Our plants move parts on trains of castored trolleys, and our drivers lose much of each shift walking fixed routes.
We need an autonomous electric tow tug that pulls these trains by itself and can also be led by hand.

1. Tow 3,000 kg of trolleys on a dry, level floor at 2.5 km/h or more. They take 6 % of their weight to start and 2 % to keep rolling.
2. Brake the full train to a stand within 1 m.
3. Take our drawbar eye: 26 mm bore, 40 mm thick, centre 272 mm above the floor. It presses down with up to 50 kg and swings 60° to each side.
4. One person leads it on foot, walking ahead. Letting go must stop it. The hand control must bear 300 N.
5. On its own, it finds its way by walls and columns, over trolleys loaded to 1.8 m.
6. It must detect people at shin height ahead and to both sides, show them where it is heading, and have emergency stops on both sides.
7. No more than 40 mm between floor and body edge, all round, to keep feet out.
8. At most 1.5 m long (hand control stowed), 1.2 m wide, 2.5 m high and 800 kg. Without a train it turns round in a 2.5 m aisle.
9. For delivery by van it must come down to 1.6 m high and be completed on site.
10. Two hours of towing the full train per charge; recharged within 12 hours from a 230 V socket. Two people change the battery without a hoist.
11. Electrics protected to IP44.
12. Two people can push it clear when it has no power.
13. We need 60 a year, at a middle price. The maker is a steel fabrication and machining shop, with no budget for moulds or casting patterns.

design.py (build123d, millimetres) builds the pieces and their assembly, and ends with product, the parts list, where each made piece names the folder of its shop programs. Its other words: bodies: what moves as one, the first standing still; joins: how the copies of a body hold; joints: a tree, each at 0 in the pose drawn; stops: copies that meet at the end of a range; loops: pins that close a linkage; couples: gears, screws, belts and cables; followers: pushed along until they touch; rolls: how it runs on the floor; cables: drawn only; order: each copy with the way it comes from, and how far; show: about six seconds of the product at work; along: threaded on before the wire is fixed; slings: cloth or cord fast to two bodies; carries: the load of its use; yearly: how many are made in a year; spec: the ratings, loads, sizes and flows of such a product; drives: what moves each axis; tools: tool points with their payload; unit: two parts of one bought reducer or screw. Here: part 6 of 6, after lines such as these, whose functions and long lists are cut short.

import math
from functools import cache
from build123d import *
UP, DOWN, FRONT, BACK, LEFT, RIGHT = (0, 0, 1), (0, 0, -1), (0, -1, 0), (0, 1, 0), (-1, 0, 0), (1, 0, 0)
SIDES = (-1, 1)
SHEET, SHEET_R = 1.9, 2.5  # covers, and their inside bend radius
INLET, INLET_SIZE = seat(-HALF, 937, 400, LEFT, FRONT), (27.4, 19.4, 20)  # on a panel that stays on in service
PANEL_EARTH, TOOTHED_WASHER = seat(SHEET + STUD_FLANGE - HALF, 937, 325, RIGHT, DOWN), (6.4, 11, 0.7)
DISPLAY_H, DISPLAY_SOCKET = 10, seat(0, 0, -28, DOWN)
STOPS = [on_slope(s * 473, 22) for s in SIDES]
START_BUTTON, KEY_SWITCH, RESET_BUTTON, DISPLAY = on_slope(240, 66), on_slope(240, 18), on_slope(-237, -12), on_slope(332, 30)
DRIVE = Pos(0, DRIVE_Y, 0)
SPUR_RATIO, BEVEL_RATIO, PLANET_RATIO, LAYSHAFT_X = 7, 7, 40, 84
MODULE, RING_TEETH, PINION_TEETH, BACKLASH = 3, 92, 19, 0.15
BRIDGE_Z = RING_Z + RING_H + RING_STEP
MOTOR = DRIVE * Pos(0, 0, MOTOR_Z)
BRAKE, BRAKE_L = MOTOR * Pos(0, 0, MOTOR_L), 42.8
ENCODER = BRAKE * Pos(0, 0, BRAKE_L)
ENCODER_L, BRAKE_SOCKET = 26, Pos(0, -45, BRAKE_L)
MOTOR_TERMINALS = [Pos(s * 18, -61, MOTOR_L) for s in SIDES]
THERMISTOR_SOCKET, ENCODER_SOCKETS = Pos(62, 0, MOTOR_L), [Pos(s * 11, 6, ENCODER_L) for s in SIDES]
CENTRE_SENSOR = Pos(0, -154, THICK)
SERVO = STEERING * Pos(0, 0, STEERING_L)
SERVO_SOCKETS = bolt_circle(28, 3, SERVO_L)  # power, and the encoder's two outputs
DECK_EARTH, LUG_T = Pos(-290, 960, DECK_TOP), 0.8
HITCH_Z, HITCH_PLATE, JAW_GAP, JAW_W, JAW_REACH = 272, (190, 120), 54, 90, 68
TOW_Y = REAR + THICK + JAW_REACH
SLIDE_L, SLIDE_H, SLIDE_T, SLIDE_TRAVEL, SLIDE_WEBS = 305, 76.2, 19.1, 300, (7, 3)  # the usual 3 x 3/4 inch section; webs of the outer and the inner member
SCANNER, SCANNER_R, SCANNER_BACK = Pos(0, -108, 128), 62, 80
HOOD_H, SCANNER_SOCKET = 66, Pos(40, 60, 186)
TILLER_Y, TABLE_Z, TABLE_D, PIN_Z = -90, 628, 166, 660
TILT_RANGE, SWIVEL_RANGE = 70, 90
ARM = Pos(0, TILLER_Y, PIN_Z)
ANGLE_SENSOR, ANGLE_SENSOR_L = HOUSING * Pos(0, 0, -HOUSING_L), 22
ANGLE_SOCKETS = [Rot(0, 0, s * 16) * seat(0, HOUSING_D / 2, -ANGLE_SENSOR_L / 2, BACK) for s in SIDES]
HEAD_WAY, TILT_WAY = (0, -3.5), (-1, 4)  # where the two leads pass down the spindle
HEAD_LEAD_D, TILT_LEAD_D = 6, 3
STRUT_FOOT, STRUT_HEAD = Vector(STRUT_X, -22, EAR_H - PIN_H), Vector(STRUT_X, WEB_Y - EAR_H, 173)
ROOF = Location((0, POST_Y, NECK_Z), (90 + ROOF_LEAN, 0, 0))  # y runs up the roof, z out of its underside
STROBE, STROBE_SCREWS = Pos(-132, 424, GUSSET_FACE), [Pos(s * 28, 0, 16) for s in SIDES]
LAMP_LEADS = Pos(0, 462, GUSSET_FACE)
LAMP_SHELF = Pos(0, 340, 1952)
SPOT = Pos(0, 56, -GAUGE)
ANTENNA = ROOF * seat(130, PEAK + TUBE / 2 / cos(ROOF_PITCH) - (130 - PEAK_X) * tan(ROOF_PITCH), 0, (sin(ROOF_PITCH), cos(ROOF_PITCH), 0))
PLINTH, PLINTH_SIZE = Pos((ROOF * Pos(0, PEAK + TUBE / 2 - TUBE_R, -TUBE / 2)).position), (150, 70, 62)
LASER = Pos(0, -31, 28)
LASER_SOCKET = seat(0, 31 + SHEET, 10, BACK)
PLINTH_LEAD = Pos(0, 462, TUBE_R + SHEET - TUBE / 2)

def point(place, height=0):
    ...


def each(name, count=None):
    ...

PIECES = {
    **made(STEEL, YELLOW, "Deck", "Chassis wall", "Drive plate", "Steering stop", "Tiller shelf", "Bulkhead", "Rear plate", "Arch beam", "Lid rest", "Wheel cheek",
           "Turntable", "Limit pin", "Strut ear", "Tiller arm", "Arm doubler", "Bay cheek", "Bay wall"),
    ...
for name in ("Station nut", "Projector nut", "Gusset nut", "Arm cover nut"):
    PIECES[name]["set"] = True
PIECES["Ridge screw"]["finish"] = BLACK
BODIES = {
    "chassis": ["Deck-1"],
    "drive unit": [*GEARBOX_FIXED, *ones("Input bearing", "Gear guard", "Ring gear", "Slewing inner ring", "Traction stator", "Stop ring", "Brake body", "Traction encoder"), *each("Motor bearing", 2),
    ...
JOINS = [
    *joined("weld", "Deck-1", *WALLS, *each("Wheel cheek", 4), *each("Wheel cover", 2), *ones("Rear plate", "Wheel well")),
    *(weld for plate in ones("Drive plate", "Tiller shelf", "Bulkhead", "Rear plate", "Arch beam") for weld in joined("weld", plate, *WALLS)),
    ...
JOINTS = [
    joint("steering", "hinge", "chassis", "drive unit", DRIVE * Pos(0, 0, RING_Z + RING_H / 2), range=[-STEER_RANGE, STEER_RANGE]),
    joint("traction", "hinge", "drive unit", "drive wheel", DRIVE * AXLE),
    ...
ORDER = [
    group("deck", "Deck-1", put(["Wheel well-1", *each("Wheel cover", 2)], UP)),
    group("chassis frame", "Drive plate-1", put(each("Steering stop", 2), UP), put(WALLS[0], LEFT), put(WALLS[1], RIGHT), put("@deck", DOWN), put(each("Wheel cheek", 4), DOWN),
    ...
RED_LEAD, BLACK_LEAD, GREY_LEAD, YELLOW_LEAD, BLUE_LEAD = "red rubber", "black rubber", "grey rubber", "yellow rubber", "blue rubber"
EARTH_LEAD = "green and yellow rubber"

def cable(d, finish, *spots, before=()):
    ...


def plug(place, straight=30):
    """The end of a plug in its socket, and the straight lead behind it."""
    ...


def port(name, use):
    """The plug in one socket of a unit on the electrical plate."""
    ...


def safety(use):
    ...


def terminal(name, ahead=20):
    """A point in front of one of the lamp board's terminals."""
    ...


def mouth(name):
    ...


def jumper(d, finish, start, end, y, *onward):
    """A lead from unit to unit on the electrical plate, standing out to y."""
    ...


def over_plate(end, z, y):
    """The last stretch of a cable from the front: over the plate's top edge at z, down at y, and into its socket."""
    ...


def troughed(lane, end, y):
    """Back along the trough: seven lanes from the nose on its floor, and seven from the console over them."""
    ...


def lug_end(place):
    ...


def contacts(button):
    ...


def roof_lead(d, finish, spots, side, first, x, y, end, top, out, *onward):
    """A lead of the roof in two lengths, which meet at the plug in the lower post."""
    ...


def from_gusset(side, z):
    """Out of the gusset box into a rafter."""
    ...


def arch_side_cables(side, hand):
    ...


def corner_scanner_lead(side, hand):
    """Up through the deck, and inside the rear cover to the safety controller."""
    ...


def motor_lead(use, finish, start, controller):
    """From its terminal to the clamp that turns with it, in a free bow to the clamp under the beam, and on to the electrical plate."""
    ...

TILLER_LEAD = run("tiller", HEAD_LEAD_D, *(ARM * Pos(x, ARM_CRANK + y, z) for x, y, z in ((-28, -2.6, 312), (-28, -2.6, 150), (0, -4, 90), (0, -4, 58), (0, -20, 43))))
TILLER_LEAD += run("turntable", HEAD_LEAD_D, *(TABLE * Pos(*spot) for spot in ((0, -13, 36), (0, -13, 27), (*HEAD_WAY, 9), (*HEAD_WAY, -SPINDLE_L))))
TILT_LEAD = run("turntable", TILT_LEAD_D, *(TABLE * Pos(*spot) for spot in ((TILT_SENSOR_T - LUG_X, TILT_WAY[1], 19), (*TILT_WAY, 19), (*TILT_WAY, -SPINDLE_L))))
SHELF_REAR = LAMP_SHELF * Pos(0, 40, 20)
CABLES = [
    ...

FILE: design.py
    jumper(5, BLUE_LEAD, safety("computer"), port("Navigation computer", "safety"), 970),
    jumper(4, GREY_LEAD, safety("lamps"), terminal("control"), 978, mouth("control")),
    jumper(5, BLUE_LEAD, port("Navigation computer", "Ethernet"), port("Ethernet switch", "computer"), 940),
    jumper(5, BLUE_LEAD, port("Ethernet switch", "radio"), port("Radio", "Ethernet"), 915),
    jumper(3, BLACK_LEAD, port("Horn", "supply"), terminal("horn"), 950, mouth("horn")),
    cable(7, BLACK_LEAD, *(INLET * Pos(0, 2, z) for z in (-20, -70)), *(port("Charger", "mains") + Vector(x, 40, 0) for x in (-80, 0)), port("Charger", "mains")),
    cable(3, EARTH_LEAD, *(INLET * Pos(0, -4, z) for z in (-20, -55)), INLET * Pos(0, -115, -55), *lug_end(PANEL_EARTH)[::-1]),
    cable(3, EARTH_LEAD, *lug_end(PANEL_EARTH), DECK_EARTH * Pos(40, -35, 30), *lug_end(DECK_EARTH)[::-1]),
    motor_lead("motor 1", RED_LEAD, MOTOR * MOTOR_TERMINALS[0], "Traction controller"),
    motor_lead("motor 2", BLACK_LEAD, MOTOR * MOTOR_TERMINALS[1], "Traction controller"),
    motor_lead("thermistor", GREY_LEAD, MOTOR * THERMISTOR_SOCKET, "Traction controller"),
    motor_lead("brake", YELLOW_LEAD, BRAKE * BRAKE_SOCKET, "Safety controller"),
    motor_lead("encoder", BLUE_LEAD, ENCODER * ENCODER_SOCKETS[0], "Traction controller"),
    motor_lead("wheel speed", YELLOW_LEAD, ENCODER * ENCODER_SOCKETS[1], "Safety controller"),
    cable(7, BLACK_LEAD, *plug(SERVO * SERVO_SOCKETS[2], 128), *over_plate(port("Steering controller", "motor"), 755, 930)),
    cable(6, BLUE_LEAD, *plug(SERVO * SERVO_SOCKETS[1], 120), *over_plate(port("Steering controller", "encoder"), 762, 930)),
    cable(6, YELLOW_LEAD, *plug(SERVO * SERVO_SOCKETS[0], 135), *over_plate(safety("steering angle"), 765, 975)),
    cable(4, YELLOW_LEAD, *(DRIVE * Pos(0, 0, BRIDGE_Z - z) * CENTRE_SENSOR for z in (35, 52)), (60, 0, 345), (133, 0, 420), *troughed(0, safety("centre"), 975)),
    cable(5, GREY_LEAD, *plug(ANGLE_SENSOR * ANGLE_SOCKETS[1], 45), *troughed(1, port("Steering controller", "swivel"), 930)),
    cable(5, YELLOW_LEAD, *plug(ANGLE_SENSOR * ANGLE_SOCKETS[0]), *troughed(2, safety("swivel"), 975)),
    cable(TILT_LEAD_D, BLACK_LEAD, *(Pos(0, TILLER_Y) * Pos(*TILT_WAY, z) for z in (490, 470)), *troughed(3, safety("tilt"), 975), before=TILT_LEAD),
    cable(HEAD_LEAD_D, BLACK_LEAD, *(Pos(0, TILLER_Y) * Pos(*HEAD_WAY, z) for z in (490, 462)), *troughed(4, safety("tiller head"), 975), before=TILLER_LEAD),
    cable(6, YELLOW_LEAD, *plug(SCANNER * SCANNER_SOCKET, 125), *troughed(5, safety("scanner"), 975)),
    corner_scanner_lead(-1, "left"),
    corner_scanner_lead(1, "right"),
    cable(5, YELLOW_LEAD, *contacts(STOPS[0]), *troughed(7, safety("left stop"), 975)),
    cable(4, GREY_LEAD, *contacts(RESET_BUTTON), (-237, 80, 626), *troughed(8, safety("reset"), 975)),
    cable(4, GREY_LEAD, *contacts(KEY_SWITCH * Pos(0, 10)), *troughed(9, port("Fuse block", "key"), 993)),
    cable(5, GREY_LEAD, *contacts(KEY_SWITCH), *troughed(10, safety("key"), 975)),
    cable(4, GREY_LEAD, *contacts(START_BUTTON), *troughed(11, safety("start"), 975)),
    cable(5, BLUE_LEAD, *plug(DISPLAY * DISPLAY_SOCKET), *troughed(12, port("Navigation computer", "display"), 940)),
    cable(5, YELLOW_LEAD, *contacts(STOPS[1]), *troughed(13, safety("right stop"), 975)),
    *arch_side_cables(-1, "left"),
    *arch_side_cables(1, "right"),
    *roof_lead(3, BLACK_LEAD, [ANTENNA * Pos(0, 0, -z) for z in (10, 24)], 1, 4, 0, -7, port("Radio", "antenna"), 774, 950),
    *roof_lead(5, BLUE_LEAD, [*plug(PLINTH * LASER * LASER_SOCKET * Pos(0, 0, -SHEET), 45), *(ROOF * PLINTH_LEAD * Pos(0, 0, z) for z in (-32, 19)), *from_gusset(1, 0)],
               1, 4, -7, 0, port("Ethernet switch", "laser"), 768, 1005),
    *roof_lead(3, BLACK_LEAD, [ROOF * STROBE, ROOF * STROBE * Pos(0, 0, -18), ROOF * Pos(-112, 408, 6), ROOF * Pos(-100, 424, 6), from_gusset(-1, 6)[1]],
               -1, 4, 0, -7, terminal("clear lamp"), 794, 1005, mouth("clear lamp")),
    *roof_lead(3, BLACK_LEAD, [SHELF_REAR * Pos(-10, 0, 0), SHELF_REAR * Pos(-10, 14, 0), LAMP_SHELF * Pos(-8, 50, 55), *(ROOF * LAMP_LEADS * Pos(-3, 0, z) for z in (9, -24)), *from_gusset(-1, 0)],
               -1, 4, 7, -4, terminal("green lamp"), 797, 1005, mouth("green lamp")),
    *roof_lead(3, BLACK_LEAD, [LAMP_SHELF * SPOT * Pos(0, 0, 14), LAMP_SHELF * SPOT * Pos(0, 0, 55), *(ROOF * LAMP_LEADS * Pos(3, 0, z) for z in (9, -30)), *from_gusset(-1, -6)],
               -1, 4, 7, 4, terminal("blue spot"), 800, 1005, mouth("blue spot")),
]

product = {
    "name": "Autonomous electric tow tug, 3,000 kg",
    "yearly": 60,
    "pieces": PIECES,
    "bodies": BODIES,
    "joins": JOINS,
    "joints": JOINTS,
    "stops": [{"joint": "tiller tilt", "at": angle, "between": ["Arm doubler-1", "Hinge lug-1"]} for angle in (0, TILT_RANGE)]
    + [{"joint": "tiller swivel", "at": side * SWIVEL_RANGE, "between": ["Limit pin-1", "Tiller shelf-1"]} for side in SIDES]
    + [{"joint": "door", "at": 0, "between": ["Battery door-1", "Door strike-1"]}, {"joint": "lid", "at": 0, "between": ["Top lid-1", "Lid rest-1"]},
       {"joint": "tow pin", "at": 0, "between": ["Tow pin-1", "Hitch jaw-2"]}, {"joint": "keeper pin", "at": 0, "between": ["Keeper pin-1", "Tray keeper-1"]},
       {"joint": "battery tray", "at": SLIDE_TRAVEL, "between": ["Slide inner-1", "Slide outer-1"]}],
    "slings": [["Check strap-1", "chassis", "lid"]],
    "loops": [{"between": ["strut tube", "tiller"], "at": point(ARM * Pos(STRUT_HEAD)), "axis": list(RIGHT)}],
    "followers": [{"joint": "detent ball", "between": ["Detent ball-1", "Turntable-1"], "toward": -1}],
    "couples": [
        {"follows": "layshaft", "drive": "traction", "ratio": BEVEL_RATIO, "between": ["Layshaft-1", "Wheel hub-1"], "unit": True},
        {"follows": "traction rotor", "drive": "layshaft", "ratio": -SPUR_RATIO, "between": ["Input pinion-1", "Layshaft-1"], "unit": True},
        {"follows": "steering pinion", "drive": "steering", "ratio": -RING_TEETH / PINION_TEETH, "between": ["Steering pinion-1", "Ring gear-1"]},
        {"follows": "steering rotor", "drive": "steering pinion", "ratio": PLANET_RATIO, "between": ["Steering sun-1", "Steering output-1"], "unit": True},
    ],
    # The 3,000 kg hold for a dry, level floor. Within the drive's 115 N m it tows 2,200 kg up 1 %, 1,500 kg up 2 % and 500 kg up 5 %, and restarts with them;
    # on wet ground (friction 0.35) 2,000 kg on the level, 1,200 kg up 2 % and 500 kg up 5 %.
    "drives": [  # 2.55 N m x 49 x 0.92, and 0.64 N m x 194 x 0.89
        {"joint": "traction", "by": ["Traction stator-1", "Traction rotor-1"], "rated": 115, "peak": 285, "speed": 367, "brake": True},
        {"joint": "steering", "by": ["Steering stator-1", "Steering rotor-1"], "rated": 110, "peak": 220, "speed": 92, "brake": False},
    ],
    "rolls": {"along": list(FRONT), "wheels": [["traction", "Drive tyre-1"], ["left wheel", "Wheel tread-1"], ["right wheel", "Wheel tread-2"]], "driven_by": "traction"},
    "tools": [{"on": "Hitch jaw-1", "at": [0, TOW_Y, HITCH_Z], "payload_kg": 50}],  # a drawbar's weight on the jaw; the 3,000 kg roll on their own castors
    "carries": [{"on": each("Hitch jaw", 2), "newtons": 1765, "way": list(BACK)}],  # the starting pull, 247 N m at the wheel; once rolling, the train takes 95
    "cables": CABLES,
    "order": ORDER,
    "show": [
        {"light": True, "seconds": 0.3},
        {"move": {"traction": 360}, "seconds": 1.6},
        {"move": {"tiller tilt": 50}, "seconds": 0.9},
        {"move": {"tiller swivel": 45, "steering": 45}, "seconds": 1},
        {"move": {"tiller swivel": -45, "steering": -45}, "seconds": 1.6},
        {"move": {"tiller swivel": 0, "steering": 0, "throttle": -20}, "seconds": 1},
        {"move": {"traction": 0}, "seconds": 1.4},
        {"move": {"tiller tilt": 0, "throttle": 0}, "seconds": 0.8},
    ],
    "spec": {
        "grams": 700000,
        "volts": 24, "watts": 1050,
        "ip": 44,  # of the electrics: the hood sheds rain by laps, seals and louvres, and what stands behind the nose's window is sealed itself
        "loads": [{"joint": name, "newtons": 300} for name in ("tiller tilt", "tiller swivel")],
    },
}
